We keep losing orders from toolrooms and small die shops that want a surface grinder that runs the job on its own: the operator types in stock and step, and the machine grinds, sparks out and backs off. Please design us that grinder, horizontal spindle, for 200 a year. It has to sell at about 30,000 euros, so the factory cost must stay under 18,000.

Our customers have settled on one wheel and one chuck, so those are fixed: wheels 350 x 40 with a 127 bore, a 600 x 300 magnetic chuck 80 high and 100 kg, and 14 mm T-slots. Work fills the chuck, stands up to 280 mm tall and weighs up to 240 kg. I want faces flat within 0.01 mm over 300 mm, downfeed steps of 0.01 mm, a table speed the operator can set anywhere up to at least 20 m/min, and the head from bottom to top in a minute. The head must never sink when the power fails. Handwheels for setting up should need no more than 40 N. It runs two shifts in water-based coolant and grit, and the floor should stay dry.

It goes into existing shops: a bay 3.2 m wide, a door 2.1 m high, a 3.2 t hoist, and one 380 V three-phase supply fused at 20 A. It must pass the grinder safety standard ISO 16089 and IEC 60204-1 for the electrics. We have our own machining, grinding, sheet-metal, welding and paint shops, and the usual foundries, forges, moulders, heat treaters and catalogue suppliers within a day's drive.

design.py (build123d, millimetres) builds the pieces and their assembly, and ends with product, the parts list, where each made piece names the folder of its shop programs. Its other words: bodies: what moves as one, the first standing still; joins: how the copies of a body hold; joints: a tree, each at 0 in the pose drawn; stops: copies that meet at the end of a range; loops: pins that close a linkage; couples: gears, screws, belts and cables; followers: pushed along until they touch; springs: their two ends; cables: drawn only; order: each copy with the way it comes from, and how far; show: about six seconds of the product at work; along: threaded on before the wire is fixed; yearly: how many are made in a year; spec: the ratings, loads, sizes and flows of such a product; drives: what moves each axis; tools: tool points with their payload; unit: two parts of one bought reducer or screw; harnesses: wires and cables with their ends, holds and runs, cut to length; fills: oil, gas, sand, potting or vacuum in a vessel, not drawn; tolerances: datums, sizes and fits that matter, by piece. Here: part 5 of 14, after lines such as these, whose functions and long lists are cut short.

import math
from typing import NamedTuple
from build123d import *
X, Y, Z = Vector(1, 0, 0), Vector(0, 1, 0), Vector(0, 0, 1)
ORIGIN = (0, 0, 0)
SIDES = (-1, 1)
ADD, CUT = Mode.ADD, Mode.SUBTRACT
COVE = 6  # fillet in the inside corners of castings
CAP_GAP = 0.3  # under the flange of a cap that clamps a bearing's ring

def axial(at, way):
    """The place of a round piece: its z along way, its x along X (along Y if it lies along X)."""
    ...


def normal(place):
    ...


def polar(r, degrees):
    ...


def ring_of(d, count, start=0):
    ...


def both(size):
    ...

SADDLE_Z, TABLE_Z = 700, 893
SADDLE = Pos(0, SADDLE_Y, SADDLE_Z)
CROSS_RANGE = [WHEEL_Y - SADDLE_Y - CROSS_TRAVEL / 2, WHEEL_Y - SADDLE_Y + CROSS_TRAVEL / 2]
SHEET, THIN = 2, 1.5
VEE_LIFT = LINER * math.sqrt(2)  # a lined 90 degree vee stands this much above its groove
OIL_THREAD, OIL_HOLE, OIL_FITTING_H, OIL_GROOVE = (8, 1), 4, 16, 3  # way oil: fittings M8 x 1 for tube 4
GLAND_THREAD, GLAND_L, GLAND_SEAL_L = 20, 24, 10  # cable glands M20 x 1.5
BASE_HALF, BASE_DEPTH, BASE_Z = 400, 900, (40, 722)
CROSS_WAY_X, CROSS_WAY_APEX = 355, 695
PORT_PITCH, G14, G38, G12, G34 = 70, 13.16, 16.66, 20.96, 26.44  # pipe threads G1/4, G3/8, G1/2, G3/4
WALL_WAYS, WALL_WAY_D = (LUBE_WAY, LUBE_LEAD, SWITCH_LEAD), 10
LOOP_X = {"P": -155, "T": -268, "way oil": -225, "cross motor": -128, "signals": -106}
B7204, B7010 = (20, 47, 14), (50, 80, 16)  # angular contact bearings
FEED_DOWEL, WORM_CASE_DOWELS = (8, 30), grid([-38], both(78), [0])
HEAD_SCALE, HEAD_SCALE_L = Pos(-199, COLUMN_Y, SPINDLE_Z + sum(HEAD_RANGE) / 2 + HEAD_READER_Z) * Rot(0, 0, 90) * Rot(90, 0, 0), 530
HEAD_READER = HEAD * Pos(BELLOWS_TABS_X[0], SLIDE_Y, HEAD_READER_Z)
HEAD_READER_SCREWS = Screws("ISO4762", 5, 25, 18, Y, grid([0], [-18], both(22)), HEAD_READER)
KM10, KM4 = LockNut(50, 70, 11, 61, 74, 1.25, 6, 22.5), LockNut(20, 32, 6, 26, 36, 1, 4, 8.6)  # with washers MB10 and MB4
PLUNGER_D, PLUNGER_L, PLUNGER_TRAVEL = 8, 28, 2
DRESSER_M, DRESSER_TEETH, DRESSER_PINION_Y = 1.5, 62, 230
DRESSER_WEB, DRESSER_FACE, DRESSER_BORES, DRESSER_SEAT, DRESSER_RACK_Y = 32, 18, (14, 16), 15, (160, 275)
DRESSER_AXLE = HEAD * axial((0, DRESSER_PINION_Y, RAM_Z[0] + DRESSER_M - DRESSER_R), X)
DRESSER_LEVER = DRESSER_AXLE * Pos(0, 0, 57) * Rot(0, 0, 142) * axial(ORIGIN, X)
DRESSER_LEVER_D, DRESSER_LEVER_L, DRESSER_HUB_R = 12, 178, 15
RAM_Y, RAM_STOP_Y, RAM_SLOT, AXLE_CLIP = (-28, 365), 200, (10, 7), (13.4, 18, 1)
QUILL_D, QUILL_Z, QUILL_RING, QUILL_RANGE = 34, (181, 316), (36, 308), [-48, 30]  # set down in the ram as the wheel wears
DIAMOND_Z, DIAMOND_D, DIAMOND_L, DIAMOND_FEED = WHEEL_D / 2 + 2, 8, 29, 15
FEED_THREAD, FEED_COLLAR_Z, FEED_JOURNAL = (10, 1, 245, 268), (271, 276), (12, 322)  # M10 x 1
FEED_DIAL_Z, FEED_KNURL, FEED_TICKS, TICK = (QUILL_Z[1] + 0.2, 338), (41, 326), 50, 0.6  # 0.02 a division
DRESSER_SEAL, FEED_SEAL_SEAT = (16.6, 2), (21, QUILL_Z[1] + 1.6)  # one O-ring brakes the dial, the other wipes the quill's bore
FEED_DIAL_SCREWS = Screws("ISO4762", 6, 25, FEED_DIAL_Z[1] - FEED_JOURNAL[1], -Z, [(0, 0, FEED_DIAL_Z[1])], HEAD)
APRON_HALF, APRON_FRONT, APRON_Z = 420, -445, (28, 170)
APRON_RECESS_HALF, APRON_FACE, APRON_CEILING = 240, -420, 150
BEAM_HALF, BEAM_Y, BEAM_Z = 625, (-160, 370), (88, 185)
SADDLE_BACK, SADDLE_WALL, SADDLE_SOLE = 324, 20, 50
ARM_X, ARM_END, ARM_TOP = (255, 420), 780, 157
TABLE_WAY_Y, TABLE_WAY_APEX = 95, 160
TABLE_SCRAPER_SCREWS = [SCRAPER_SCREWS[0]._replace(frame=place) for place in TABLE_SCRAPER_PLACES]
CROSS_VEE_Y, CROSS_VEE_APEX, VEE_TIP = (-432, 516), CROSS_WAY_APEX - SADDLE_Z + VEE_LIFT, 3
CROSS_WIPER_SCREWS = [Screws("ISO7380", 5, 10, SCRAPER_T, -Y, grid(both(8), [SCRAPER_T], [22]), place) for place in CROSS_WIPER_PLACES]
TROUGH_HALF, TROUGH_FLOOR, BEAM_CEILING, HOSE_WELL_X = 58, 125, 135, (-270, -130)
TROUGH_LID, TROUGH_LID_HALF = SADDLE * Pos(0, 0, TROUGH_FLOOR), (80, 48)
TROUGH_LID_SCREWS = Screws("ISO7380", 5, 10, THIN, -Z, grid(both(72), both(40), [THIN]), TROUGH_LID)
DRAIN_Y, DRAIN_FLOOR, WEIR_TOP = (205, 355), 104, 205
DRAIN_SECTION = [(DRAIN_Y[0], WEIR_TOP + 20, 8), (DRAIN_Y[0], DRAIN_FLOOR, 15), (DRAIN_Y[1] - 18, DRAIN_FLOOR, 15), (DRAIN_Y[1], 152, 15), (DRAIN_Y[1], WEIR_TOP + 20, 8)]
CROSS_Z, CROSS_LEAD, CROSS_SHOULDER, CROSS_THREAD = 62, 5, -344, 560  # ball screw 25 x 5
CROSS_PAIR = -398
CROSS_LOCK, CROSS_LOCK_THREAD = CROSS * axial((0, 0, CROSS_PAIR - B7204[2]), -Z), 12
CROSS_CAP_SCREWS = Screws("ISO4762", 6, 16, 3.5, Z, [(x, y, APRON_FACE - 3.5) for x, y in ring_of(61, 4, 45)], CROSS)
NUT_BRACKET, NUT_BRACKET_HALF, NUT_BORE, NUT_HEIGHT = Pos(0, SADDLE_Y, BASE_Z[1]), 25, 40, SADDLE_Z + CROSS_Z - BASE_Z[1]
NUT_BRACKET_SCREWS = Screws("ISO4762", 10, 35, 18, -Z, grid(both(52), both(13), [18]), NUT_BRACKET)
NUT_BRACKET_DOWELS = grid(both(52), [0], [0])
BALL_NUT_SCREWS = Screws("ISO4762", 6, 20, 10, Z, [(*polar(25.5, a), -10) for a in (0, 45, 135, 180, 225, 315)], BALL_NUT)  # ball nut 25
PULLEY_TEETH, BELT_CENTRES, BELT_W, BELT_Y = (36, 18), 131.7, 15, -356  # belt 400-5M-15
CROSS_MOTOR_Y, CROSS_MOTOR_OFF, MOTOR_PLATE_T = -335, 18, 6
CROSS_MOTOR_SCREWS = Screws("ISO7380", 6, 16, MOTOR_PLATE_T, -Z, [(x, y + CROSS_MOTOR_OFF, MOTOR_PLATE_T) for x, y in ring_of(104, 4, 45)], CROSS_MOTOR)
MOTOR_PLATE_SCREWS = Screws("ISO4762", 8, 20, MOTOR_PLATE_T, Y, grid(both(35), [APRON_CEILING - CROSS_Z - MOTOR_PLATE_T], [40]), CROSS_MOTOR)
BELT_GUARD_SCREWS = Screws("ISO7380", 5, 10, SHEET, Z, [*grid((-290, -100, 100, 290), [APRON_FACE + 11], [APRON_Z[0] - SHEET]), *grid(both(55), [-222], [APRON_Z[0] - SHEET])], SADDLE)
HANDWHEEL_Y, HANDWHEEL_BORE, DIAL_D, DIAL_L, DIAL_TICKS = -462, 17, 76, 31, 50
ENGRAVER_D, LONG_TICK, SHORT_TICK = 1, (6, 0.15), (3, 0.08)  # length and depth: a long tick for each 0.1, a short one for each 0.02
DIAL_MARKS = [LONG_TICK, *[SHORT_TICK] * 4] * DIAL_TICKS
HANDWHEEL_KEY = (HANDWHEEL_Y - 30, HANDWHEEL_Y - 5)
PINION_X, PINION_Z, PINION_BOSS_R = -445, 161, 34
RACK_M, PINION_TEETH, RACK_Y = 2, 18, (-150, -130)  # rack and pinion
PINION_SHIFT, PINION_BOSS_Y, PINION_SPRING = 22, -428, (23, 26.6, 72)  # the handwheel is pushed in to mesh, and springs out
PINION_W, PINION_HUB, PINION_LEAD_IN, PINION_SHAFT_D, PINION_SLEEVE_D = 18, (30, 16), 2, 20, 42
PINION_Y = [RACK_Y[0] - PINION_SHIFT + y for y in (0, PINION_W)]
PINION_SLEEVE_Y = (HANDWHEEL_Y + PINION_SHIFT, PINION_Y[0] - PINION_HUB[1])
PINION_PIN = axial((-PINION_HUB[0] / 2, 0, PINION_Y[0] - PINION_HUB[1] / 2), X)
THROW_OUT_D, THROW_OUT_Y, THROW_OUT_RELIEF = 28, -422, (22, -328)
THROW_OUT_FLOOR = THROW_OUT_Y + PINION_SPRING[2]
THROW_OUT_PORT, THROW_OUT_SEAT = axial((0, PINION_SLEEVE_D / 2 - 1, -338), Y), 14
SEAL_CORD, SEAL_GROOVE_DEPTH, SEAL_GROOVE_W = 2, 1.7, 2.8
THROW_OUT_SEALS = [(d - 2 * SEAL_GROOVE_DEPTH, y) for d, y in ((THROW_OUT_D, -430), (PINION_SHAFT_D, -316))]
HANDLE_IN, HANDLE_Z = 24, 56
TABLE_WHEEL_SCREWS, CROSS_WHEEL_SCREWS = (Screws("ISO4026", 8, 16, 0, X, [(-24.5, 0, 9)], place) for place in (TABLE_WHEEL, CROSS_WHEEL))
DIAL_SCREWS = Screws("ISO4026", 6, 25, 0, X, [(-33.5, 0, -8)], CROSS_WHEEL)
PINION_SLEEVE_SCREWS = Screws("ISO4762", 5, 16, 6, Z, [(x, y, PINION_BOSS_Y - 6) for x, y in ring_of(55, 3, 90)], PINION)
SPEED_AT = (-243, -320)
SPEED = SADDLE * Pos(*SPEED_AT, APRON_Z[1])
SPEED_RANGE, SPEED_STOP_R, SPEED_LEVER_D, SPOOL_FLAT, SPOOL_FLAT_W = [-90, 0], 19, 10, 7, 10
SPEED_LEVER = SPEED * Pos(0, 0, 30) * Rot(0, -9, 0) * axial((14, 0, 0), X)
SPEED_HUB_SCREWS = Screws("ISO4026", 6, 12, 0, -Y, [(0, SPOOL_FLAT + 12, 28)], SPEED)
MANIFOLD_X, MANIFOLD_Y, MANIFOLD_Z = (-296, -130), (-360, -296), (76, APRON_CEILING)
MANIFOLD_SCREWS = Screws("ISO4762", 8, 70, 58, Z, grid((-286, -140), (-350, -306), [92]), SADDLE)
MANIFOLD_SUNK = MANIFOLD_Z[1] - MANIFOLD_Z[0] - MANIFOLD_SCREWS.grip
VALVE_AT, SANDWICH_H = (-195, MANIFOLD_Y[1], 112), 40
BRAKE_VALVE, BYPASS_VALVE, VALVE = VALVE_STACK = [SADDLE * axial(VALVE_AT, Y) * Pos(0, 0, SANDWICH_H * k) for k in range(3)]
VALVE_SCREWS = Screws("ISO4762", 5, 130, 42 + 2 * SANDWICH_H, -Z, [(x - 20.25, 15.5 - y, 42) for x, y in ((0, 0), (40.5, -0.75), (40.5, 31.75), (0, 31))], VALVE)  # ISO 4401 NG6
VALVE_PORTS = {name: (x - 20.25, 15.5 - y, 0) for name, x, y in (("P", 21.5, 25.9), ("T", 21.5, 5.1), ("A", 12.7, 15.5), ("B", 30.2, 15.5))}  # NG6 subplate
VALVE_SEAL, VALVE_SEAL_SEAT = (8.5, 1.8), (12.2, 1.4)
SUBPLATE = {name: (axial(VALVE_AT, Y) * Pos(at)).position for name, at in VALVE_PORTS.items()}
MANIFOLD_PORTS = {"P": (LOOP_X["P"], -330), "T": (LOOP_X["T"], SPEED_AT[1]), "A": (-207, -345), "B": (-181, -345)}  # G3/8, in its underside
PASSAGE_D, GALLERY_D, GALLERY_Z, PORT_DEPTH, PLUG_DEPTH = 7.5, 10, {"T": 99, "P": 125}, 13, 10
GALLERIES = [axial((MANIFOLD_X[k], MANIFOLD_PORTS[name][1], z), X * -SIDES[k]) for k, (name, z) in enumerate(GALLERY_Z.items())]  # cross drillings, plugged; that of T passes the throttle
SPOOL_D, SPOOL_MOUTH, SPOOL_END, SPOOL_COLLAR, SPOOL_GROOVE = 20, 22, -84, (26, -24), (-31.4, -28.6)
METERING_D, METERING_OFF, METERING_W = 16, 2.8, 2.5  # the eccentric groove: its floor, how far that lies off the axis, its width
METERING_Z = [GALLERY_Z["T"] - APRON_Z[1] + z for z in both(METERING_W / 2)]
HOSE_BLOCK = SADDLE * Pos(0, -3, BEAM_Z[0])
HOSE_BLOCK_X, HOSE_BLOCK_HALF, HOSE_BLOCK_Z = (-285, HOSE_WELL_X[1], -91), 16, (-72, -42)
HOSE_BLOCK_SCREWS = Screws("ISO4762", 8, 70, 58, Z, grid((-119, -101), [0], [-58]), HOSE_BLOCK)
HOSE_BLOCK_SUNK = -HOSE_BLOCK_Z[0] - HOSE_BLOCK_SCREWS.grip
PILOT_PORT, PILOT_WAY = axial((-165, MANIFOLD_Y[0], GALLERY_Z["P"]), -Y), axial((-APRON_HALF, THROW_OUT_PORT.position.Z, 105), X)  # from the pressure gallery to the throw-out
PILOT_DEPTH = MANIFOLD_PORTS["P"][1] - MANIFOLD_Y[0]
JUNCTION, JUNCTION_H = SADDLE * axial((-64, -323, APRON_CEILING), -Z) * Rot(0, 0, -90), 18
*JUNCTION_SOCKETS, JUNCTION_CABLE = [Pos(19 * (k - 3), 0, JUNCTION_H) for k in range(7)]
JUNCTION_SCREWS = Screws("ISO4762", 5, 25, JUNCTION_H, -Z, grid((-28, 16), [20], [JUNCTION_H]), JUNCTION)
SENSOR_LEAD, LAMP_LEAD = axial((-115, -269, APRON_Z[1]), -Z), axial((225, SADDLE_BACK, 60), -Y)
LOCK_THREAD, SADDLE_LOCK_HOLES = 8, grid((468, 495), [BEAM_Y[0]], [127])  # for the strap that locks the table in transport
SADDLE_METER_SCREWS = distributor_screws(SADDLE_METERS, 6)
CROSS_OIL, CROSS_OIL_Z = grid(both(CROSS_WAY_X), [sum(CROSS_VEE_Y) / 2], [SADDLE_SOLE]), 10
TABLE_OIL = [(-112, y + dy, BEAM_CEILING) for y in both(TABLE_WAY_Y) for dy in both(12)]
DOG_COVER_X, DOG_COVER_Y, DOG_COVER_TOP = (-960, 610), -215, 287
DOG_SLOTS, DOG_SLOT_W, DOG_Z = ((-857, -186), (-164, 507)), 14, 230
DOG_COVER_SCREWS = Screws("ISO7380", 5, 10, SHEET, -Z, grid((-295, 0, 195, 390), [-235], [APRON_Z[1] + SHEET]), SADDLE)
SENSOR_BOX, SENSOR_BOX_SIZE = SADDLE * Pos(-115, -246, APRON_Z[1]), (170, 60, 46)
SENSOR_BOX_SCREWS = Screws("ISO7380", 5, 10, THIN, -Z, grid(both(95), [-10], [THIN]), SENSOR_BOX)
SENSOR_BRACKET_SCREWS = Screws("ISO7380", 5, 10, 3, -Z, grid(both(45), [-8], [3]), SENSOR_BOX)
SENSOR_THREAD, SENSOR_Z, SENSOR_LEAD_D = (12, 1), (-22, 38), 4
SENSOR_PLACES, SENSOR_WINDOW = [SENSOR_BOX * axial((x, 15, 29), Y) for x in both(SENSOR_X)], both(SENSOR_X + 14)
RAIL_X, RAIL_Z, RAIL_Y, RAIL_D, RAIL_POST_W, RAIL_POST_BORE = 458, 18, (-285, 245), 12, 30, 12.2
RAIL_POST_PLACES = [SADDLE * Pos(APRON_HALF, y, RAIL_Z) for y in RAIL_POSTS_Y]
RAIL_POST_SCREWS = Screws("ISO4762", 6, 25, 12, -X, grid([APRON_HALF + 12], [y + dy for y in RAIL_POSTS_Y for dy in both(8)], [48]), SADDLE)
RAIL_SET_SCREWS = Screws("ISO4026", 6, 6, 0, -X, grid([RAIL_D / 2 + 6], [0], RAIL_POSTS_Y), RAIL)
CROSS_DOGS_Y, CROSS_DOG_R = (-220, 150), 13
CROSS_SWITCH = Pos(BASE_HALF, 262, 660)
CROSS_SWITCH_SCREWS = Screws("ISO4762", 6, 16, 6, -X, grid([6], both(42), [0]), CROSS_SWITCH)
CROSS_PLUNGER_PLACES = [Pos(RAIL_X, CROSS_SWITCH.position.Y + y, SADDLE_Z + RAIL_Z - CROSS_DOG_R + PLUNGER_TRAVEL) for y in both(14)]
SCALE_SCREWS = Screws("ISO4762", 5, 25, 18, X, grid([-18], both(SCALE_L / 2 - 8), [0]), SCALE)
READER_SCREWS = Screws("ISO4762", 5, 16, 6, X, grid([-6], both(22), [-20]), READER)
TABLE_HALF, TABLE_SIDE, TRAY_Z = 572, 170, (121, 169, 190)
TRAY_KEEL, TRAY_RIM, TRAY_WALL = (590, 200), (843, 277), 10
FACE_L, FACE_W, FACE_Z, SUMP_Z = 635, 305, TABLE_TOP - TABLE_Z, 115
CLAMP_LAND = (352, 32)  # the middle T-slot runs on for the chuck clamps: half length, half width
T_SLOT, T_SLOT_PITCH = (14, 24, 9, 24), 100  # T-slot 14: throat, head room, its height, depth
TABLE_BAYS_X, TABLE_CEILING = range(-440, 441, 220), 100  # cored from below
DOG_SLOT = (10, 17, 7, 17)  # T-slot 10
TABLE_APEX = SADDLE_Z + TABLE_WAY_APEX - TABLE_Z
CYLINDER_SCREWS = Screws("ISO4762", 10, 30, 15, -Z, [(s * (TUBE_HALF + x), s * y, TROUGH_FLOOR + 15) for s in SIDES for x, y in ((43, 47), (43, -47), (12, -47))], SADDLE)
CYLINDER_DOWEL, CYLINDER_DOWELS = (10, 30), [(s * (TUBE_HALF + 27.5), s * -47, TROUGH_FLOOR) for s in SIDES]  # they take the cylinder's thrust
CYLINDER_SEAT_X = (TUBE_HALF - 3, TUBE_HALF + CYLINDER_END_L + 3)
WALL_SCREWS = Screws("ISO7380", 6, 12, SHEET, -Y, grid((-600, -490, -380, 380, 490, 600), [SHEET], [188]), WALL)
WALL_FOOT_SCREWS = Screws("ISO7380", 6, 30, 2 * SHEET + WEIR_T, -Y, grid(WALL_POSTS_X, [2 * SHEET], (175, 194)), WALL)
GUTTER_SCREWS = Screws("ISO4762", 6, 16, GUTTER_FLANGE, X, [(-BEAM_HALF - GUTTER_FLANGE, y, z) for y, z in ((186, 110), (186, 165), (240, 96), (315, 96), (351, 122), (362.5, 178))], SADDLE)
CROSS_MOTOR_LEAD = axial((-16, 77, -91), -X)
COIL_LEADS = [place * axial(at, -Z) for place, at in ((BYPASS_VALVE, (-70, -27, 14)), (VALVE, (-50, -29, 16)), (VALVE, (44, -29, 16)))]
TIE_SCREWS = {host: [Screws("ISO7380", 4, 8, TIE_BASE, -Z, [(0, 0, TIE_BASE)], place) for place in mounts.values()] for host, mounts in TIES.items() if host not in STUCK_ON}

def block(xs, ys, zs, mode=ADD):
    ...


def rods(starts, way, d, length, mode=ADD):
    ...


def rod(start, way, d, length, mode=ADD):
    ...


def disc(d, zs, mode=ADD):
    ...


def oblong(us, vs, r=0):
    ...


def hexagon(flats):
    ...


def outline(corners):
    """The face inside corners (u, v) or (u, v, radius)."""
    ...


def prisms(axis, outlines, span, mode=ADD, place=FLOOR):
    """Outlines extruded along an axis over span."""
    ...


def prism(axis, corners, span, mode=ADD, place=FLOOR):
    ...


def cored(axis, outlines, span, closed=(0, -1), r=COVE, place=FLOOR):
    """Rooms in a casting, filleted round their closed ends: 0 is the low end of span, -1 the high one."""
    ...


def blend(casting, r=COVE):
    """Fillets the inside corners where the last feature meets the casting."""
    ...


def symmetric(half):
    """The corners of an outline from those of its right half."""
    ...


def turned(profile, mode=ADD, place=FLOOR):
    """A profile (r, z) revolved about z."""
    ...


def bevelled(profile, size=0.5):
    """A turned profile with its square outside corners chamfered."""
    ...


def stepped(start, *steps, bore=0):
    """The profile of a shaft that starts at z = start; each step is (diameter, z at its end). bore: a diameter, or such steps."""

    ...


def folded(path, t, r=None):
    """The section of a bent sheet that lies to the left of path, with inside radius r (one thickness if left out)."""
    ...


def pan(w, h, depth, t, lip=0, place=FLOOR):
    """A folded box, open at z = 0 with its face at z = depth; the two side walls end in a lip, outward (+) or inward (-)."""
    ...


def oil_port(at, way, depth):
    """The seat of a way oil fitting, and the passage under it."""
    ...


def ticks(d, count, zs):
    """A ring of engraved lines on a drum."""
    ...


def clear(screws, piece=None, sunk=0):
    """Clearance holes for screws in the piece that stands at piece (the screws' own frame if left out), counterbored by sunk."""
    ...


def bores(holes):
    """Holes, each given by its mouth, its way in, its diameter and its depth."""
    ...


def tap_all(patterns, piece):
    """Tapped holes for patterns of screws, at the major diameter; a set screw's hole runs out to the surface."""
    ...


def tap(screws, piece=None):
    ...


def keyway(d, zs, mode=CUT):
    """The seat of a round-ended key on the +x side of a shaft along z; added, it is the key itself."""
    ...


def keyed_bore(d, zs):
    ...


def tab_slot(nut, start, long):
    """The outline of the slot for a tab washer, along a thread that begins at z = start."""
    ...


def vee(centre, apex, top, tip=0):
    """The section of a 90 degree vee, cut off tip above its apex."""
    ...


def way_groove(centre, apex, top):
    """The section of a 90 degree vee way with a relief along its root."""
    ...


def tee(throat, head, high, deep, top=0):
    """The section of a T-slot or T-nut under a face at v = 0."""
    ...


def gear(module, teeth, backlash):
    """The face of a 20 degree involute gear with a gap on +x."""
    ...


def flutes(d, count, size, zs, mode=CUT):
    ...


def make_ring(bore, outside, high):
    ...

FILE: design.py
def make_dresser_dial():
    (low, top), (knurl, shoulder) = FEED_DIAL_Z, FEED_KNURL
    with BuildPart() as dial:
        turned(bevelled(stepped(low, (QUILL_RING[0], shoulder), (knurl, top))))
        turned(stepped(low, FEED_SEAL_SEAT, FEED_JOURNAL), CUT)
        clear(FEED_DIAL_SCREWS)
        ticks(QUILL_RING[0], FEED_TICKS, (low, low + 5))
    return dial.part


def make_diamond():
    with BuildPart() as diamond:
        turned([(0, 0), (DIAMOND_D / 2, 5), (DIAMOND_D / 2, DIAMOND_L), (0, DIAMOND_L)])
    return diamond.part


def make_dresser_pinion():
    with BuildPart() as pinion:
        extrude(gear(DRESSER_M, DRESSER_TEETH, 0.15), amount=DRESSER_FACE / 2, both=True)
        disc(DRESSER_SEAT, both(DRESSER_FACE / 2), CUT)
    return pinion.part


def make_dresser_axle():
    far, near = (d - 0.05 for d in DRESSER_BORES)
    face = DRESSER_WEB - 1.9
    with BuildPart() as axle:
        turned(bevelled(stepped(-face - 4, (far, -DRESSER_FACE / 2), (DRESSER_SEAT + 0.04, DRESSER_FACE / 2), (near, face), (2 * DRESSER_HUB_R, 68))))
        turned(oblong((AXLE_CLIP[0] / 2, far), (-face - 1.3, -face)), CUT)
        turned(stepped(-5, (DRESSER_LEVER_D, DRESSER_HUB_R + 1)), CUT, DRESSER_AXLE.inverse() * DRESSER_LEVER)
    return axle.part


def make_dresser_lever():
    with BuildPart() as lever:
        turned(bevelled(stepped(0, (DRESSER_LEVER_D, DRESSER_LEVER_L), (6.2, DRESSER_LEVER_L + 2.5), (8, DRESSER_LEVER_L + 14)), 0.8))
    return lever.part


def make_ball_knob():
    with BuildPart() as knob:
        with Locations((0, 0, 13.5)):
            Sphere(16)
        disc(32, (-4, 0), CUT)
        disc(8, (0, 16), CUT)
    return knob.part

# ---------------------------------------------------------------- saddle and cross feed


def saddle_casting():
    low, top = APRON_Z
    (front, back), (near, far) = BEAM_Y, DRAIN_Y
    stops = (-NUT_BRACKET_HALF - CROSS_RANGE[1], NUT_BRACKET_HALF - CROSS_RANGE[0])
    spine, inner, side, boss = 85, 312, APRON_HALF - 22, PINION_BOSS_R
    under_ways = ((-140, -70), (70, near - 22))

    def pair(xs, ys):
        return [oblong([s * x for x in xs], ys, 10) for s in SIDES]

    with BuildPart() as saddle:
        block(both(APRON_HALF), (front + 12, SADDLE_BACK), (low, BEAM_Z[0] + 10))
        prisms("Y", [oblong((s * ARM_X[0], s * ARM_X[1]), (low, ARM_TOP), 12) for s in SIDES], (SADDLE_BACK, ARM_END))  # arms over the cross ways
        fillet(saddle.edges().group_by(Axis.Y)[-1], 8)
        prism("X", [(front, BEAM_Z[0], 6), (back - 25, BEAM_Z[0], 20), (back, 150, 12), (back, WEIR_TOP), (far, WEIR_TOP), (far, BEAM_Z[1]), (-126, BEAM_Z[1]), (-126, top, 3), (front, top)], both(BEAM_HALF))
        blend(saddle, 4)
        with BuildPart() as apron:
            prism("Z", symmetric([(APRON_RECESS_HALF - 4, APRON_FACE, 8), (APRON_RECESS_HALF, APRON_FRONT, 8), (APRON_HALF, APRON_FRONT, 8), (APRON_HALF, front + 24, 8)]), APRON_Z)
            fillet(apron.edges().group_by(Axis.Z)[-1], 5)
        prism("Z", [(APRON_HALF, front - COVE), (APRON_HALF, front, COVE), (APRON_HALF + COVE, front), (side, front + COVE)], (BEAM_Z[0] + 6, top - 5))
        prism("Y", [(PINION_X - boss, PINION_Z - boss, boss), (-APRON_HALF, PINION_Z - boss, COVE), (-APRON_HALF, BEAM_Z[0]), (-side, BEAM_Z[0]), (-side, top), (PINION_X + boss, top, 3), (PINION_X + boss, PINION_Z + boss, 22),
                    (PINION_X - boss, PINION_Z + boss, boss)], (PINION_BOSS_Y, front))
        prism("X", [(DOG_COVER_Y - 11, PINION_Z + boss), (DOG_COVER_Y - 5, PINION_Z + 28, COVE), (front, PINION_Z + 28), (front, PINION_Z + boss)], (PINION_X - boss, PINION_X + boss), CUT)  # the dogs pass over the pinion's boss
        cored("X", [oblong([THROW_OUT_PORT.position.Z + y for y in both(20)], (PINION_Z - boss - 10, PINION_Z - 14), 8)], (PINION_X - boss - 5, PINION_X + 16), [-1], 4)  # for the throw-out's fitting
        # cored from below
        cored("Z", [symmetric([(x, y, 10) for x, y in ((45, -374), (45, APRON_FACE + 22), (inner, APRON_FACE + 22), (inner, front - 4), (spine, front - 4), (spine, stops[0] - 22))])], (low, APRON_CEILING), [-1])
        cored("Z", [oblong((spine, 190), (-300, -122), 10)], (low, BEAM_CEILING), [-1])  # for the cross motor
        cored("Z", pair((spine, inner), (-250, SADDLE_BACK - SADDLE_WALL)), (low, BEAM_Z[0]), [-1])
        for ys in under_ways:
            cored("Z", [*pair((spine + 8, inner - 8), ys), *pair((430, 605), ys)], (BEAM_Z[0] - 1, BEAM_CEILING), [-1])
        cored("Z", [oblong(both(62), ys, 10) for ys in ((stops[0] + 6, under_ways[0][1]), (under_ways[1][0], stops[1] - 6))], (BEAM_Z[0], BEAM_CEILING), [-1])
        for ys, ceiling in (((APRON_FRONT + 22, -290), APRON_CEILING - 8), ((-274, front - 14), APRON_CEILING - 8), ((-130, -80), BEAM_CEILING - 8), ((-60, 66), TROUGH_FLOOR - 20), ((86, 170), BEAM_CEILING - 8),
                            ((188, SADDLE_BACK - 34), BEAM_Z[0] - 8)):
            cored("Z", pair((inner - 30, side), ys), (SADDLE_SOLE, ceiling))  # over the cross ways
        cored("Z", [[(s * x, y, 10) for x, y in ((ARM_X[0] + 14, back + 4), (318, back + 4), (318, CROSS_VEE_Y[1]), (ARM_X[1] - 14, CROSS_VEE_Y[1]), (ARM_X[1] - 14, ARM_END - 14), (ARM_X[0] + 14, ARM_END - 14))]
                    for s in SIDES], (low, ARM_TOP - 14), [-1])
        cored("Z", pair((inner - 20, side), (back + 4, CROSS_VEE_Y[1] - 22)), (SADDLE_SOLE, ARM_TOP - 22))
        cored("Z", pair((ARM_X[0] + 22, side), (SADDLE_BACK - 2, back + 50)), (SADDLE_SOLE, BEAM_Z[0]))
        cored("Z", [oblong(both(68), stops, 5)], (low, 103), [-1], 4)  # its ends stop against the nut bracket
        prism("Y", symmetric([(36, low), (36, 100, COVE)]), (stops[0] - 30, stops[0] + 5), CUT)
        prism("Y", symmetric([(20, low), (20, 82, COVE)]), (stops[1], back), CUT)
        cored("Z", [oblong(both(68), (stops[1] + 22, SADDLE_BACK - SADDLE_WALL), 10)], (low, BEAM_Z[0]), [-1])
        block(both(45), (APRON_FACE, -374), (low - 3, low))
        prisms("Y", [vee(x, CROSS_VEE_APEX, low, VEE_TIP) for x in both(CROSS_WAY_X)], CROSS_VEE_Y)
        prism("X", symmetric([(TROUGH_HALF, BEAM_Z[1]), (TROUGH_HALF, TROUGH_FLOOR + 12, COVE)]), both(BEAM_HALF), CUT)
        cored("Z", [oblong(both(BEAM_HALF - 15), both(TROUGH_HALF), 10)], (TROUGH_FLOOR, BEAM_Z[1]), [0], 4)
        prisms("Z", [oblong([s * x for x in CYLINDER_SEAT_X], both(TROUGH_HALF)) for s in SIDES], (TROUGH_FLOOR, BEAM_Z[1]), CUT)  # seats of the cylinder
        prism("Z", oblong(both(62), both(40), 10), (100, TROUGH_FLOOR), CUT)  # way to the nut bracket's screws
        rods([(x, y, TROUGH_FLOOR) for x, y, _ in CROSS_OIL], -Z, 22, 30, CUT)  # ways to the oil fittings
        prism("Z", oblong(HOSE_WELL_X, both(TROUGH_HALF), 10), (low, BEAM_Z[1]), CUT)
        cored("X", [DRAIN_SECTION], (-BEAM_HALF, BEAM_HALF - 15), [-1])  # coolant channel
    return saddle.part


def saddle_bores():
    """Each is its mouth, its way in, its diameter and its depth."""
    screw, pinion = (0, APRON_FACE, CROSS_Z), (PINION_X, APRON_FRONT, PINION_Z)
    return [(screw, Y, 40, 50), (screw, Y, B7204[1], CROSS_PAIR + B7204[2] - APRON_FACE), (pinion, Y, 70, PINION_BOSS_Y - APRON_FRONT), (pinion, Y, PINION_SLEEVE_D, RACK_Y[1] - APRON_FRONT + 2),
            ((*SPEED_AT, APRON_Z[1]), -Z, SPOOL_D, APRON_Z[1] - APRON_CEILING + 5)]


def saddle_drillings():
    """For the way oil, the leads and the stop pin of the speed lever."""
    return [*[(at, -Z, OIL_HOLE + 1, SADDLE_SOLE - CROSS_OIL_Z + 2) for at in CROSS_OIL], *[((x + s * 20, y, CROSS_OIL_Z), X * -s, OIL_HOLE - 1, 40) for s, (x, y, _) in zip(SIDES, CROSS_OIL)],
            *[(at, Z, OIL_HOLE, BEAM_Z[1] - BEAM_CEILING) for at in TABLE_OIL], (SENSOR_LEAD.position, -Z, WALL_WAY_D, 22), (PILOT_WAY.position, X, WALL_WAY_D, 24),
            ((SPEED_AT[0] - SPEED_STOP_R, SPEED_AT[1], APRON_Z[1]), -Z, 6, 10)]


def saddle_threads():
    return (CROSS_CAP_SCREWS, MOTOR_PLATE_SCREWS, PINION_SLEEVE_SCREWS, MANIFOLD_SCREWS, DOG_COVER_SCREWS, SENSOR_BOX_SCREWS, SENSOR_BRACKET_SCREWS,
            RAIL_POST_SCREWS, SCALE_SCREWS, CYLINDER_SCREWS, WALL_SCREWS, GUTTER_SCREWS, JUNCTION_SCREWS, SADDLE_METER_SCREWS, BELT_GUARD_SCREWS, *TABLE_SCRAPER_SCREWS,
            TROUGH_LID_SCREWS, *CROSS_WIPER_SCREWS, HOSE_BLOCK_SCREWS, *TIE_SCREWS["Saddle"])


def make_saddle():
    with BuildPart() as saddle:
        add(saddle_casting())
        prisms("X", [way_groove(y, TABLE_WAY_APEX, BEAM_Z[1]) for y in both(TABLE_WAY_Y)], both(BEAM_HALF), CUT)
        bores([*saddle_bores(), *saddle_drillings()])
        rod(LAMP_LEAD.position, -Y, GLAND_THREAD, SADDLE_WALL, CUT)
        rods(SADDLE_LOCK_HOLES, Y, LOCK_THREAD, SADDLE_WALL, CUT)
        rods(CYLINDER_DOWELS, -Z, CYLINDER_DOWEL[0], CYLINDER_DOWEL[1] / 2, CUT)
        rods(CROSS_OIL, -Z, OIL_THREAD[0], PLUG_DEPTH, CUT)
        rods(TABLE_OIL, Z, OIL_THREAD[0], PLUG_DEPTH, CUT)
        clear(WALL_FOOT_SCREWS, SADDLE)
        tap_all(saddle_threads(), SADDLE)
    return saddle.part


def make_trough_lid():
    """Bedded on sealant over the way to the nut bracket; it keeps drip and grit off the ball screw."""
    with BuildPart() as lid:
        prism("Z", oblong(*map(both, TROUGH_LID_HALF), 6), (0, THIN))
        clear(TROUGH_LID_SCREWS)
    return lid.part


def make_cross_screw():
    thread = CROSS_PAIR - B7204[2] - CROSS_LOCK_THREAD
    with BuildPart() as screw:
        turned(stepped(HANDWHEEL_Y - 34, (HANDWHEEL_BORE, thread), (20, CROSS_SHOULDER), (25, CROSS_SHOULDER + CROSS_THREAD)))
        prism("X", tab_slot(KM4, thread, CROSS_LOCK_THREAD), (KM4.slot_floor, KM4.d), CUT)
        keyway(20, (BELT_Y - 14, BELT_Y + 6))
        keyway(HANDWHEEL_BORE, HANDWHEEL_KEY)
    return screw.part


def make_cross_nut():
    with BuildPart() as nut:
        turned(stepped(-10, (62, 0), (40, 41), bore=25.4))
        prisms("Z", [oblong(both(31), (s * 24, s * 31)) for s in SIDES], (-10, 0), CUT)
        rod((0, 0, NUT_BRACKET_HALF), Y, OIL_HOLE, NUT_BORE, CUT)  # oil hole
        clear(BALL_NUT_SCREWS)
    return nut.part


def nut_bracket_outline():
    return symmetric([(63, 0), (63, 18), (35, 18, 8), (35, NUT_HEIGHT + 32, 6)])


def make_nut_bracket():
    with BuildPart() as bracket:
        prism("Y", nut_bracket_outline(), both(NUT_BRACKET_HALF))
        rod((0, -NUT_BRACKET_HALF, NUT_HEIGHT), Y, NUT_BORE, 2 * NUT_BRACKET_HALF, CUT)  # nut housing 25
        rods(NUT_BRACKET_DOWELS, Z, FEED_DOWEL[0], NUT_BRACKET_SCREWS.grip, CUT)
        oil_port(ORIGIN, Z, NUT_HEIGHT)
        clear(NUT_BRACKET_SCREWS)
        tap(BALL_NUT_SCREWS, NUT_BRACKET)
    return bracket.part


def make_cross_bearing_cap():
    face, end, r = APRON_FACE - 10, CROSS_PAIR - B7204[2], DIAL_D / 2
    with BuildPart() as cap:
        turned(bevelled(stepped(face, (DIAL_D, APRON_FACE - CAP_GAP), (B7204[1] - 0.1, end), bore=[(HANDWHEEL_BORE + 1, face + 5), (38, end)])))
        rod((0, -r, face), Z, TICK, 7, CUT)  # index mark
        clear(CROSS_CAP_SCREWS, sunk=6.5)
    return cap.part


def pulley_tips(teeth):
    return 5 * teeth / math.pi - 1.14  # timing pulley 5M


def make_pulley(teeth, bore, hub):
    """The belt runs on z = 0; the hub reaches from hub[0] to hub[1]."""
    tips, face = pulley_tips(teeth), BELT_W / 2 + 1
    with BuildPart() as pulley:
        disc(tips, both(face))
        flutes(tips - 1.2, teeth, 3, both(face))
        for s in SIDES:
            disc(tips + 6, (s * face, s * (face + 1.5)))
        disc(bore + 8, hub)
        keyed_bore(bore, hub)
    return pulley.part


def make_cross_belt():
    large, small = (pulley_tips(teeth) / 2 for teeth in PULLEY_TEETH)
    angle = math.degrees(math.acos((large - small) / BELT_CENTRES))
    with BuildPart() as belt:
        with BuildSketch():
            for grow, mode in ((1.7, ADD), (0, CUT)):
                (ax, ay), (bx, by) = polar(large + grow, angle), polar(small + grow, angle)
                with BuildLine():
                    ThreePointArc((ax, ay), (-large - grow, 0), (ax, -ay))
                    Line((ax, -ay), (BELT_CENTRES + bx, -by))
                    ThreePointArc((BELT_CENTRES + bx, -by), (BELT_CENTRES + small + grow, 0), (BELT_CENTRES + bx, by))
                    Line((BELT_CENTRES + bx, by), (ax, ay))
                make_face(mode=mode)
        extrude(amount=BELT_W / 2, both=True)
    return belt.part


def make_cross_motor():
    with BuildPart() as motor:
        prism("Z", oblong(both(45), (CROSS_MOTOR_OFF - 45, CROSS_MOTOR_OFF + 45), 6), (-72, 0))
        rod((0, CROSS_MOTOR_OFF, -72), -Z, 88, 125)
        prism("X", oblong((-20, 7), both(10), 3), (0, 32), place=Pos(CROSS_MOTOR_LEAD.position))  # outlet of its lead
        disc(34, (0, 4))
        disc(15.2, (-50, 4), CUT)
        tap(CROSS_MOTOR_SCREWS)
    return motor.part


def make_cross_motor_plate():
    top = APRON_CEILING - CROSS_Z
    with BuildPart() as plate:
        prism("X", folded([(CROSS_MOTOR_OFF - 47, 0), (top, 0), (top, 56)], MOTOR_PLATE_T, 8), both(48))
        disc(36, (0, MOTOR_PLATE_T), CUT)
        clear(CROSS_MOTOR_SCREWS)
        prisms("Y", [oblong((x - 7.5, x + 7.5), (z - 4.5, z + 4.5), 4.5) for x, _, z in MOTOR_PLATE_SCREWS.seats], (top - MOTOR_PLATE_T, top), CUT)  # slots tension the belt
    return plate.part


def make_cross_dial():
    r, bore = DIAL_D / 2, HANDWHEEL_BORE / 2
    with BuildPart() as dial:
        turned([(bore, -DIAL_L), (r, -DIAL_L), (r, -2), (r - 2, 0), (bore, 0)])
        bores([((*polar(r + ENGRAVER_D / 2 - deep, 360 * k / len(DIAL_MARKS)), -DIAL_L), Z, ENGRAVER_D, long) for k, (long, deep) in enumerate(DIAL_MARKS)])
        tap(DIAL_SCREWS)
    return dial.part


def make_handwheel(d, grips, turn):
    """A dished disc with finger grips inside its rim and a fork for the folding handle."""
    r = d / 2
    fork = Rot(0, 0, turn) * Pos(r - HANDLE_IN, 0, HANDLE_Z)
    with BuildPart() as wheel:
        turned([(0, 0), (24.5, 0), (26, 19, 4), (r - 12, 27, 10), (r, 38, 8), (r, 62, 5), (r - 11, 62, 4), (r - 15, 40, 8), (0.45 * r, 33, 4), (0.42 * r, 42, 3), (0, 42)])
        rods([(x, y, 34) for x, y in ring_of(d - 30, grips, turn)[1:]], Z, 24, 24)
        prism("Y", oblong(both(9), (-22, 8), 4), both(13), place=fork)
        prism("Y", oblong((-12, 9.5), (-9.5, 9)), both(6.2), CUT, fork)
        turned(stepped(-13, (5.1, 13)), CUT, fork * axial(ORIGIN, Y))
        keyed_bore(HANDWHEEL_BORE, (0, 35))
        tap(TABLE_WHEEL_SCREWS)
    return wheel.part


def make_folding_handle(d):
    long = d / 2 - HANDLE_IN + 8
    with BuildPart() as handle:
        rod((0, -6, 0), Y, 16, 12)
        rod((0, -13, 0), Y, 5, 26)
        turned([(0, 0), (5.5, 0), (5.5, 14), (8, 15), (12, long, 5), (0, long)], place=axial(ORIGIN, -X))
    return handle.part


def pinion_shaft_blank():
    with BuildPart() as shaft:
        turned(bevelled(stepped(HANDWHEEL_Y - 34, (HANDWHEEL_BORE, HANDWHEEL_Y), (THROW_OUT_D - 0.08, THROW_OUT_Y), (PINION_SHAFT_D - 0.04, PINION_Y[1]))))
    return shaft.part


def throw_out_grooves():
    return [oblong((floor / 2, floor / 2 + SEAL_CORD), [y + z for z in both(SEAL_GROOVE_W / 2)]) for floor, y in THROW_OUT_SEALS]


def make_pinion_shaft():
    with BuildPart() as shaft:
        add(pinion_shaft_blank())
        for groove in throw_out_grooves():
            turned(groove, CUT)
        rod(PINION_PIN.position, X, FEED_DOWEL[0], PINION_HUB[0], CUT)
        keyway(HANDWHEEL_BORE, HANDWHEEL_KEY)
    return shaft.part


def pinion_blank():
    """The ends of the teeth are chamfered, to slide into the rack."""
    (front, rear), tip, hub, bore = PINION_Y, RACK_M * (PINION_TEETH + 2) / 2, PINION_HUB[0] / 2, PINION_SHAFT_D / 2
    with BuildPart() as blank:
        turned(bevelled([(bore, PINION_SLEEVE_Y[1]), (hub, PINION_SLEEVE_Y[1]), (hub, front), (tip, front), (tip, rear - PINION_LEAD_IN), (hub, rear), (bore, rear)]))
    return blank.part


def make_table_pinion():
    gaps = outline(oblong(both(PINION_SLEEVE_D), both(PINION_SLEEVE_D))) - gear(RACK_M, PINION_TEETH, 0.2)
    with BuildPart() as pinion:
        add(pinion_blank())
        extrude(Pos(0, 0, PINION_Y[0]) * gaps, amount=PINION_W, dir=Z, mode=CUT)
        rod(PINION_PIN.position, X, FEED_DOWEL[0], PINION_HUB[0], CUT)
    return pinion.part


def make_pinion_sleeve():
    """The cylinder of the throw-out. The handwheel stops on its front end when the pinion is in mesh, the pinion on its rear end when it is out."""
    (front, rear), (relief, end), r = PINION_SLEEVE_Y, THROW_OUT_RELIEF, THROW_OUT_D / 2
    with BuildPart() as sleeve:
        turned(bevelled(stepped(front, (68, PINION_BOSS_Y), (PINION_SLEEVE_D - 0.08, rear))))
        turned([(0, front), (r + 1, front), (r, front + 2), (r, THROW_OUT_FLOOR), (relief / 2, THROW_OUT_FLOOR), (relief / 2, end), (PINION_SHAFT_D / 2, end + 0.6), (PINION_SHAFT_D / 2, rear), (0, rear)], CUT)
        turned(stepped(-PLUG_DEPTH - 2, (OIL_THREAD[0], 0), (THROW_OUT_SEAT, 2)), CUT, THROW_OUT_PORT)
        clear(PINION_SLEEVE_SCREWS, sunk=6)
    return sleeve.part


def make_pinion_spring():
    return make_ring(*PINION_SPRING)


def manifold_passages():
    """Each is its mouth, its way in, its diameter and its depth: from the valve's face, from the ports below, and from the ends."""
    over = GALLERY_D / 2 + 0.5
    return [*[(at, -Y, PASSAGE_D, at.Y - MANIFOLD_PORTS[name][1] + over + 2) for name, at in SUBPLATE.items()],
            *[(Vector(*at, MANIFOLD_Z[0]), Z, GALLERY_D, GALLERY_Z.get(name, VALVE_AT[2]) - MANIFOLD_Z[0] + over) for name, at in MANIFOLD_PORTS.items()],
            *[(place.position, normal(place), GALLERY_D, abs(SUBPLATE["P"].X - place.position.X) + over) for place in GALLERIES]]


def make_valve_manifold():
    with BuildPart() as manifold:
        block(MANIFOLD_X, MANIFOLD_Y, MANIFOLD_Z)
        turned(stepped(SPOOL_END, (SPOOL_D, SPOOL_COLLAR[1]), (SPOOL_COLLAR[0], 0)), CUT, SADDLE.inverse() * SPEED)
        turned([(0, SPOOL_COLLAR[1]), (SPOOL_MOUTH / 2, SPOOL_COLLAR[1]), (0, SPOOL_COLLAR[1] - SPOOL_MOUTH / 2 / math.tan(math.radians(30)))], CUT, SADDLE.inverse() * SPEED)  # lead-in for the O-ring
        for passage in manifold_passages():
            rod(*passage, CUT)
        rods([(*at, MANIFOLD_Z[0]) for at in MANIFOLD_PORTS.values()], Z, G38, PORT_DEPTH, CUT)
        for place in GALLERIES:
            turned(stepped(0, (G14, PORT_DEPTH)), CUT, place)
        oil_port(PILOT_PORT.position, Y, PILOT_DEPTH)
        clear(MANIFOLD_SCREWS, sunk=MANIFOLD_SUNK)
        tap(VALVE_SCREWS, SADDLE)
    return manifold.part

def hose_block_outline():
    (left, foot, right), (low, high) = HOSE_BLOCK_X, HOSE_BLOCK_Z
    return [(left, low), (right, low), (right, 0), (foot, 0), (foot, high, 8), (left, high)]


def make_hose_block():
    """Turns the saddle's oil lines down through the deck: G1/2 ports below, G3/8 above."""
    low, high = HOSE_BLOCK_Z
    with BuildPart() as hose_block:
        prism("Y", hose_block_outline(), both(HOSE_BLOCK_HALF))
        for name in "PT":
            turned(stepped(low, (G12, high - PORT_DEPTH + 1), (G38, high)), CUT, Pos(LOOP_X[name], 0, 0))
        rod((LOOP_X["way oil"], 0, low), Z, OIL_THREAD[0], high - low, CUT)
        clear(HOSE_BLOCK_SCREWS, sunk=HOSE_BLOCK_SUNK)
        tap_all(TIE_SCREWS["Hose block"], HOSE_BLOCK)
    return hose_block.part


def make_junction_box():
    """Six sockets M12, and the outlet of its master cable."""
    with BuildPart() as junction:
        prism("Z", oblong(both(67), both(14), 4), (0, JUNCTION_H))
        prisms("Z", [oblong((x - 7, x + 7), (0, y + 7), 4) for x, y, _ in JUNCTION_SCREWS.seats], (0, JUNCTION_H))
        for place in JUNCTION_SOCKETS:
            turned(stepped(-9, (12, 0), bore=8), CUT, place)  # M12 female
        clear(JUNCTION_SCREWS)
    return junction.part


def coil_outlet(lead):
    """Moulded onto a coil, round its suppressor diode."""
    x, y, z = lead.position
    block((x - 6, x + 6), (y - 4, y + 14), (z, z + 14))


def make_directional_valve():
    with BuildPart() as valve:
        block(both(34), both(23), (0, 48))
        rod((-104, 0, 25), X, 44, 208)  # coils with flying leads
        for lead in COIL_LEADS[1:]:
            coil_outlet(VALVE.inverse() * lead)
        rods(VALVE_PORTS.values(), Z, *VALVE_SEAL_SEAT, CUT)
        rods(VALVE_PORTS.values(), Z, PASSAGE_D, 14, CUT)
        clear(VALVE_SCREWS, sunk=6)
    return valve.part


def sandwich_plate(place):
    """The body of a stacking valve NG6: all four ports run through it."""
    block(both(40), both(23), (0, SANDWICH_H))
    rods(VALVE_PORTS.values(), Z, *VALVE_SEAL_SEAT, CUT)
    rods(VALVE_PORTS.values(), Z, PASSAGE_D, SANDWICH_H, CUT)
    clear(VALVE_SCREWS, place)


def make_brake_valve():
    """Two relief cartridges between A and B: with the directional valve shut, they brake the table at 50 bar."""
    with BuildPart() as valve:
        sandwich_plate(BRAKE_VALVE)
        for s in SIDES:
            cartridge = axial((s * 40, 0, SANDWICH_H / 2), X * s)
            prism("Z", hexagon(24), (0, 12), place=cartridge)
            turned(stepped(0, (20, 30), (8, 40)), place=cartridge)
    return valve.part


def make_bypass_valve():
    """Shut without current; switched on, it joins A and B for the handwheel."""
    cartridge = axial((-40, 0, SANDWICH_H / 2), -X)
    with BuildPart() as valve:
        sandwich_plate(BYPASS_VALVE)
        prism("Z", hexagon(24), (0, 8), place=cartridge)
        turned(stepped(8, (36, 50), (18, 60)), place=cartridge)  # coil and its nut
        coil_outlet(BYPASS_VALVE.inverse() * COIL_LEADS[0])
    return valve.part


def make_throttle_spool():
    """Its eccentric groove meters the oil that leaves the cylinder: shut as drawn, 5 m/min at 23 degrees, 15 at 48, 25 at 76. The flat times it to its lever."""
    (collar, seat), land = SPOOL_COLLAR, SPOOL_D - 0.03
    with BuildPart() as spool:
        turned(bevelled(stepped(SPOOL_END + 2, (land, seat + 0.05), (collar - 0.5, APRON_CEILING - APRON_Z[1] - 0.05), (SPOOL_D - 0.2, 5), (15.85, 38))))
        turned(oblong((8.3, SPOOL_D), SPOOL_GROOVE), CUT)
        turned(oblong((METERING_D / 2, SPOOL_D), METERING_Z), CUT, Pos(METERING_OFF, 0, 0))
        block(both(SPOOL_D / 2), (SPOOL_FLAT, SPOOL_D), [SPEED_HUB_SCREWS.seats[0][2] + z for z in both(SPOOL_FLAT_W / 2)], CUT)
    return spool.part


def make_speed_hub():
    swing = [180 - a for a in SPEED_RANGE[::-1]]
    with BuildPart() as hub:
        turned([(8, 5), (27, 5), (27, 20), (25, 22), (25, 41), (23, 43), (0, 43), (0, 39), (8, 39)])
        with BuildSketch(Plane.XY.offset(5)):  # the stop pin runs in this groove
            SlotArc(Edge.make_circle(SPEED_STOP_R, start_angle=swing[0], end_angle=swing[1]), 6.06)
        extrude(amount=6, mode=CUT)
        turned(stepped(-2.5, (SPEED_LEVER_D, 15)), CUT, SPEED.inverse() * SPEED_LEVER)
        tap(SPEED_HUB_SCREWS)
    return hub.part


def make_speed_lever():
    with BuildPart() as lever:
        turned([(0, 0), (SPEED_LEVER_D / 2, 0), (SPEED_LEVER_D / 2, 66), (7.5, 82), (7.5, 87, 2), (5, 90), (0, 90)])
    return lever.part


def make_dog_cover():
    y, foot = DOG_COVER_Y, APRON_Z[1]
    box = SENSOR_BOX.position.X
    with BuildPart() as cover:
        prism("X", folded([(y - 30, foot), (y + SHEET, foot), (y + SHEET, DOG_COVER_TOP - SHEET), (y + 38, DOG_COVER_TOP - SHEET)], SHEET), DOG_COVER_X)
        for xs in ((DOG_COVER_X[0], -308), (box - 106, box + 106), (414, DOG_COVER_X[1])):  # the foot stands only on the apron
            block(xs, (y - 30, y + SHEET), (foot, foot + 2 * SHEET), CUT)
        prisms("Y", [*[oblong(xs, (DOG_Z - DOG_SLOT_W / 2, DOG_Z + DOG_SLOT_W / 2), DOG_SLOT_W / 2) for xs in DOG_SLOTS],
                     oblong((PINION_X - 38, PINION_X + 38), (foot - 10, foot + 24), 4), oblong([box + x for x in SENSOR_WINDOW], (foot - 10, foot + 42), 4)], (y, y + SHEET), CUT)
        clear(DOG_COVER_SCREWS)
    return cover.part


def make_sensor_cover():
    wide, deep, high = SENSOR_BOX_SIZE
    with BuildPart() as cover:
        pan(wide, deep, high, THIN, 18)
        prism("Y", oblong(SENSOR_WINDOW, (-5, 38), 3), (deep / 2 - THIN, deep / 2), CUT)
        clear(SENSOR_BOX_SCREWS)
    return cover.part


def make_sensor_bracket():
    with BuildPart() as bracket:
        prism("X", folded([(-18, 0), (18, 0), (18, 42)], 3), SENSOR_WINDOW)
        rods([(SENSOR_BOX.inverse() * place).position for place in SENSOR_PLACES], Y, 12.5, 3, CUT)  # sensor bracket M12
        clear(SENSOR_BRACKET_SCREWS)
    return bracket.part


def make_proximity_switch():
    with BuildPart() as switch:
        turned(stepped(SENSOR_Z[0], (10, -12), (SENSOR_THREAD[0], SENSOR_Z[1])))
    return switch.part


def make_stop_rail():
    with BuildPart() as rail:
        disc(RAIL_D, RAIL_Y)
    return rail.part


def rail_post_outline():
    out = RAIL_X - APRON_HALF
    return [(0, 40), (0, -12), (out + 12, -12, 4), (out + 12, 14, 4), (12, 14, 8), (12, 40)]


def make_rail_post():
    out = RAIL_X - APRON_HALF
    with BuildPart() as post:
        prism("Y", rail_post_outline(), both(RAIL_POST_W / 2))
        rod((out + (RAIL_POST_BORE - RAIL_D) / 2, -RAIL_POST_W / 2, 0), Y, RAIL_POST_BORE, RAIL_POST_W, CUT)  # the set screw presses the rail to its far side
        rod((out, 0, 0), X, RAIL_SET_SCREWS.d, 12, CUT)
        clear(RAIL_POST_SCREWS, RAIL_POST_PLACES[0])
    return post.part


def make_cross_dog():
    with BuildPart() as dog:
        turned([(6.05, -15), (8, -15), (CROSS_DOG_R, -6), (CROSS_DOG_R, 6), (8, 15), (6.05, 15)])
        rod(ORIGIN, X, 5, CROSS_DOG_R, CUT)
    return dog.part


def make_belt_guard():
    """Shuts the apron from below, where it stands out over the base."""
    zs = (APRON_Z[0] - SHEET, APRON_Z[0])
    with BuildPart() as guard:
        prism("Z", [(x, y, 4) for x, y in ((-318, APRON_FACE + 2), (318, APRON_FACE + 2), (318, -60), (70, -60), (70, -214), (-318, -214))], zs)
        prism("Z", oblong(both(48), (APRON_FACE - 10, -371), 3), zs, CUT)
        clear(BELT_GUARD_SCREWS)
    return guard.part


def make_cross_switch():
    out = RAIL_X - BASE_HALF
    with BuildPart() as switch:
        block((0, 6), both(52), both(22))
        prism("X", oblong(both(32), both(26), 4), (0, out + 16))
        for place in CROSS_PLUNGER_PLACES:
            turned(stepped(-PLUNGER_L, (14, -13)), place=CROSS_SWITCH.inverse() * place)
            turned(stepped(-PLUNGER_L - PLUNGER_TRAVEL - 1, (PLUNGER_D + 0.1, 0)), CUT, CROSS_SWITCH.inverse() * place)
        clear(CROSS_SWITCH_SCREWS)
    return switch.part


def make_scale(long, screws):
    with BuildPart() as scale_bar:
        prism("Y", oblong((-18, 0), both(16), 2), both(long / 2))
        clear(screws)
    return scale_bar.part


def make_head_reader():
    edge = HEAD_SCALE.position.X - HEAD_READER.position.X - 17
    with BuildPart() as reader:
        prism("Z", [(9, 0), (9, -37, 2), (edge - 20, -37, 2), (edge - 20, -11), (edge, -11), (edge, -30), (-9, -30), (-9, 0)], both(35))
        clear(HEAD_READER_SCREWS, sunk=19)
    return reader.part


def make_scale_reader():
    with BuildPart() as reader:
        prism("Y", [(0, -32), (0, 20), (-21, 20), (-21, 41), (-38, 41), (-38, 12), (-6, 12), (-6, -32)], both(35))
        clear(READER_SCREWS)
    return reader.part


# ---------------------------------------------------------------- table and cylinder


def table_casting():
    keel, chine, rim = TRAY_Z
    lip = [size - TRAY_WALL for size in TRAY_RIM]
    spout, bays, inner, sole = -500, [(x - 102, x + 102) for x in TABLE_BAYS_X], TABLE_SIDE - 18, 28
    (land, land_side), end, side = CLAMP_LAND, FACE_L / 2, FACE_W / 2

    def level(halves, z, r):
        return Pos(0, 0, z) * outline(oblong(both(halves[0]), both(halves[1]), r))

    with BuildPart() as basin:
        loft([level((TRAY_KEEL[0] - 4, TRAY_KEEL[1] - 6), keel + 11, 0), level(lip, chine + 7, 0), level(lip, rim, 0)], ruled=True)
        fillet(basin.edges() - basin.edges().group_by(Axis.Z)[-1], COVE)
    with BuildPart() as table:
        prism("X", symmetric([(TABLE_SIDE, 0), (TABLE_SIDE, keel, COVE), (TABLE_SIDE + 10, keel), (TABLE_SIDE + 10, keel + 5)]), both(TABLE_HALF))
        loft([level(TRAY_KEEL, keel, 6), level(TRAY_RIM, chine, 6), level(TRAY_RIM, rim, 6)], ruled=True)
        prism("Z", oblong((spout - 30, spout + 30), (150, 252), 12), (SUMP_Z - 14, chine))  # drain channel and spout
        blend(table, 3)
        rod((spout, 225, 40), Z, 44, SUMP_Z - 50)
        blend(table, 3)
        add(basin.part, mode=CUT)
        cored("Z", [oblong(both(TABLE_HALF - 14), both(TABLE_SIDE - 10), 10), oblong((spout - 20, spout + 20), (130, 244), 10)], (SUMP_Z, rim), [0], 4)
        rod((spout, 225, 40), Z, 28, SUMP_Z, CUT)
        prism("Z", symmetric([(x, y, 5) for x, y in ((end, -side), (end, -land_side), (land, -land_side), (land, land_side), (end, land_side), (end, side))]), (SUMP_Z - 5, FACE_Z))
        blend(table, 3)
        prisms("X", [vee(y, TABLE_APEX + VEE_LIFT, 0, VEE_TIP) for y in both(TABLE_WAY_Y)], both(TABLE_HALF))
        prism("X", symmetric([(TROUGH_HALF + 2, 0), (TROUGH_HALF + 2, 25, COVE)]), both(TABLE_HALF), CUT)  # over the cylinder
        for xs in bays:  # between ribs; the front wall is thicker behind the dogs' slot
            cored("X", [[(-135, sole, 10), (inner, sole, 10), (inner, TABLE_CEILING, 10), (-inner, TABLE_CEILING, 10), (-inner, 68, 10), (-135, 51, 10)]], xs)
        prisms("Z", [oblong(xs, both(TROUGH_HALF + 2), 12) for xs in bays], (0, sole + COVE), CUT)
    return table.part


def table_slots():
    """The sections of the three T-slots in the face, and of the one for the dogs."""
    return [*[[(y + T_SLOT_PITCH * k, z + FACE_Z) for y, z in tee(*T_SLOT, 1)] for k in (-1, 0, 1)], [(-TABLE_SIDE - v, SADDLE_Z + DOG_Z - TABLE_Z + u) for u, v in tee(*DOG_SLOT, 1)]]
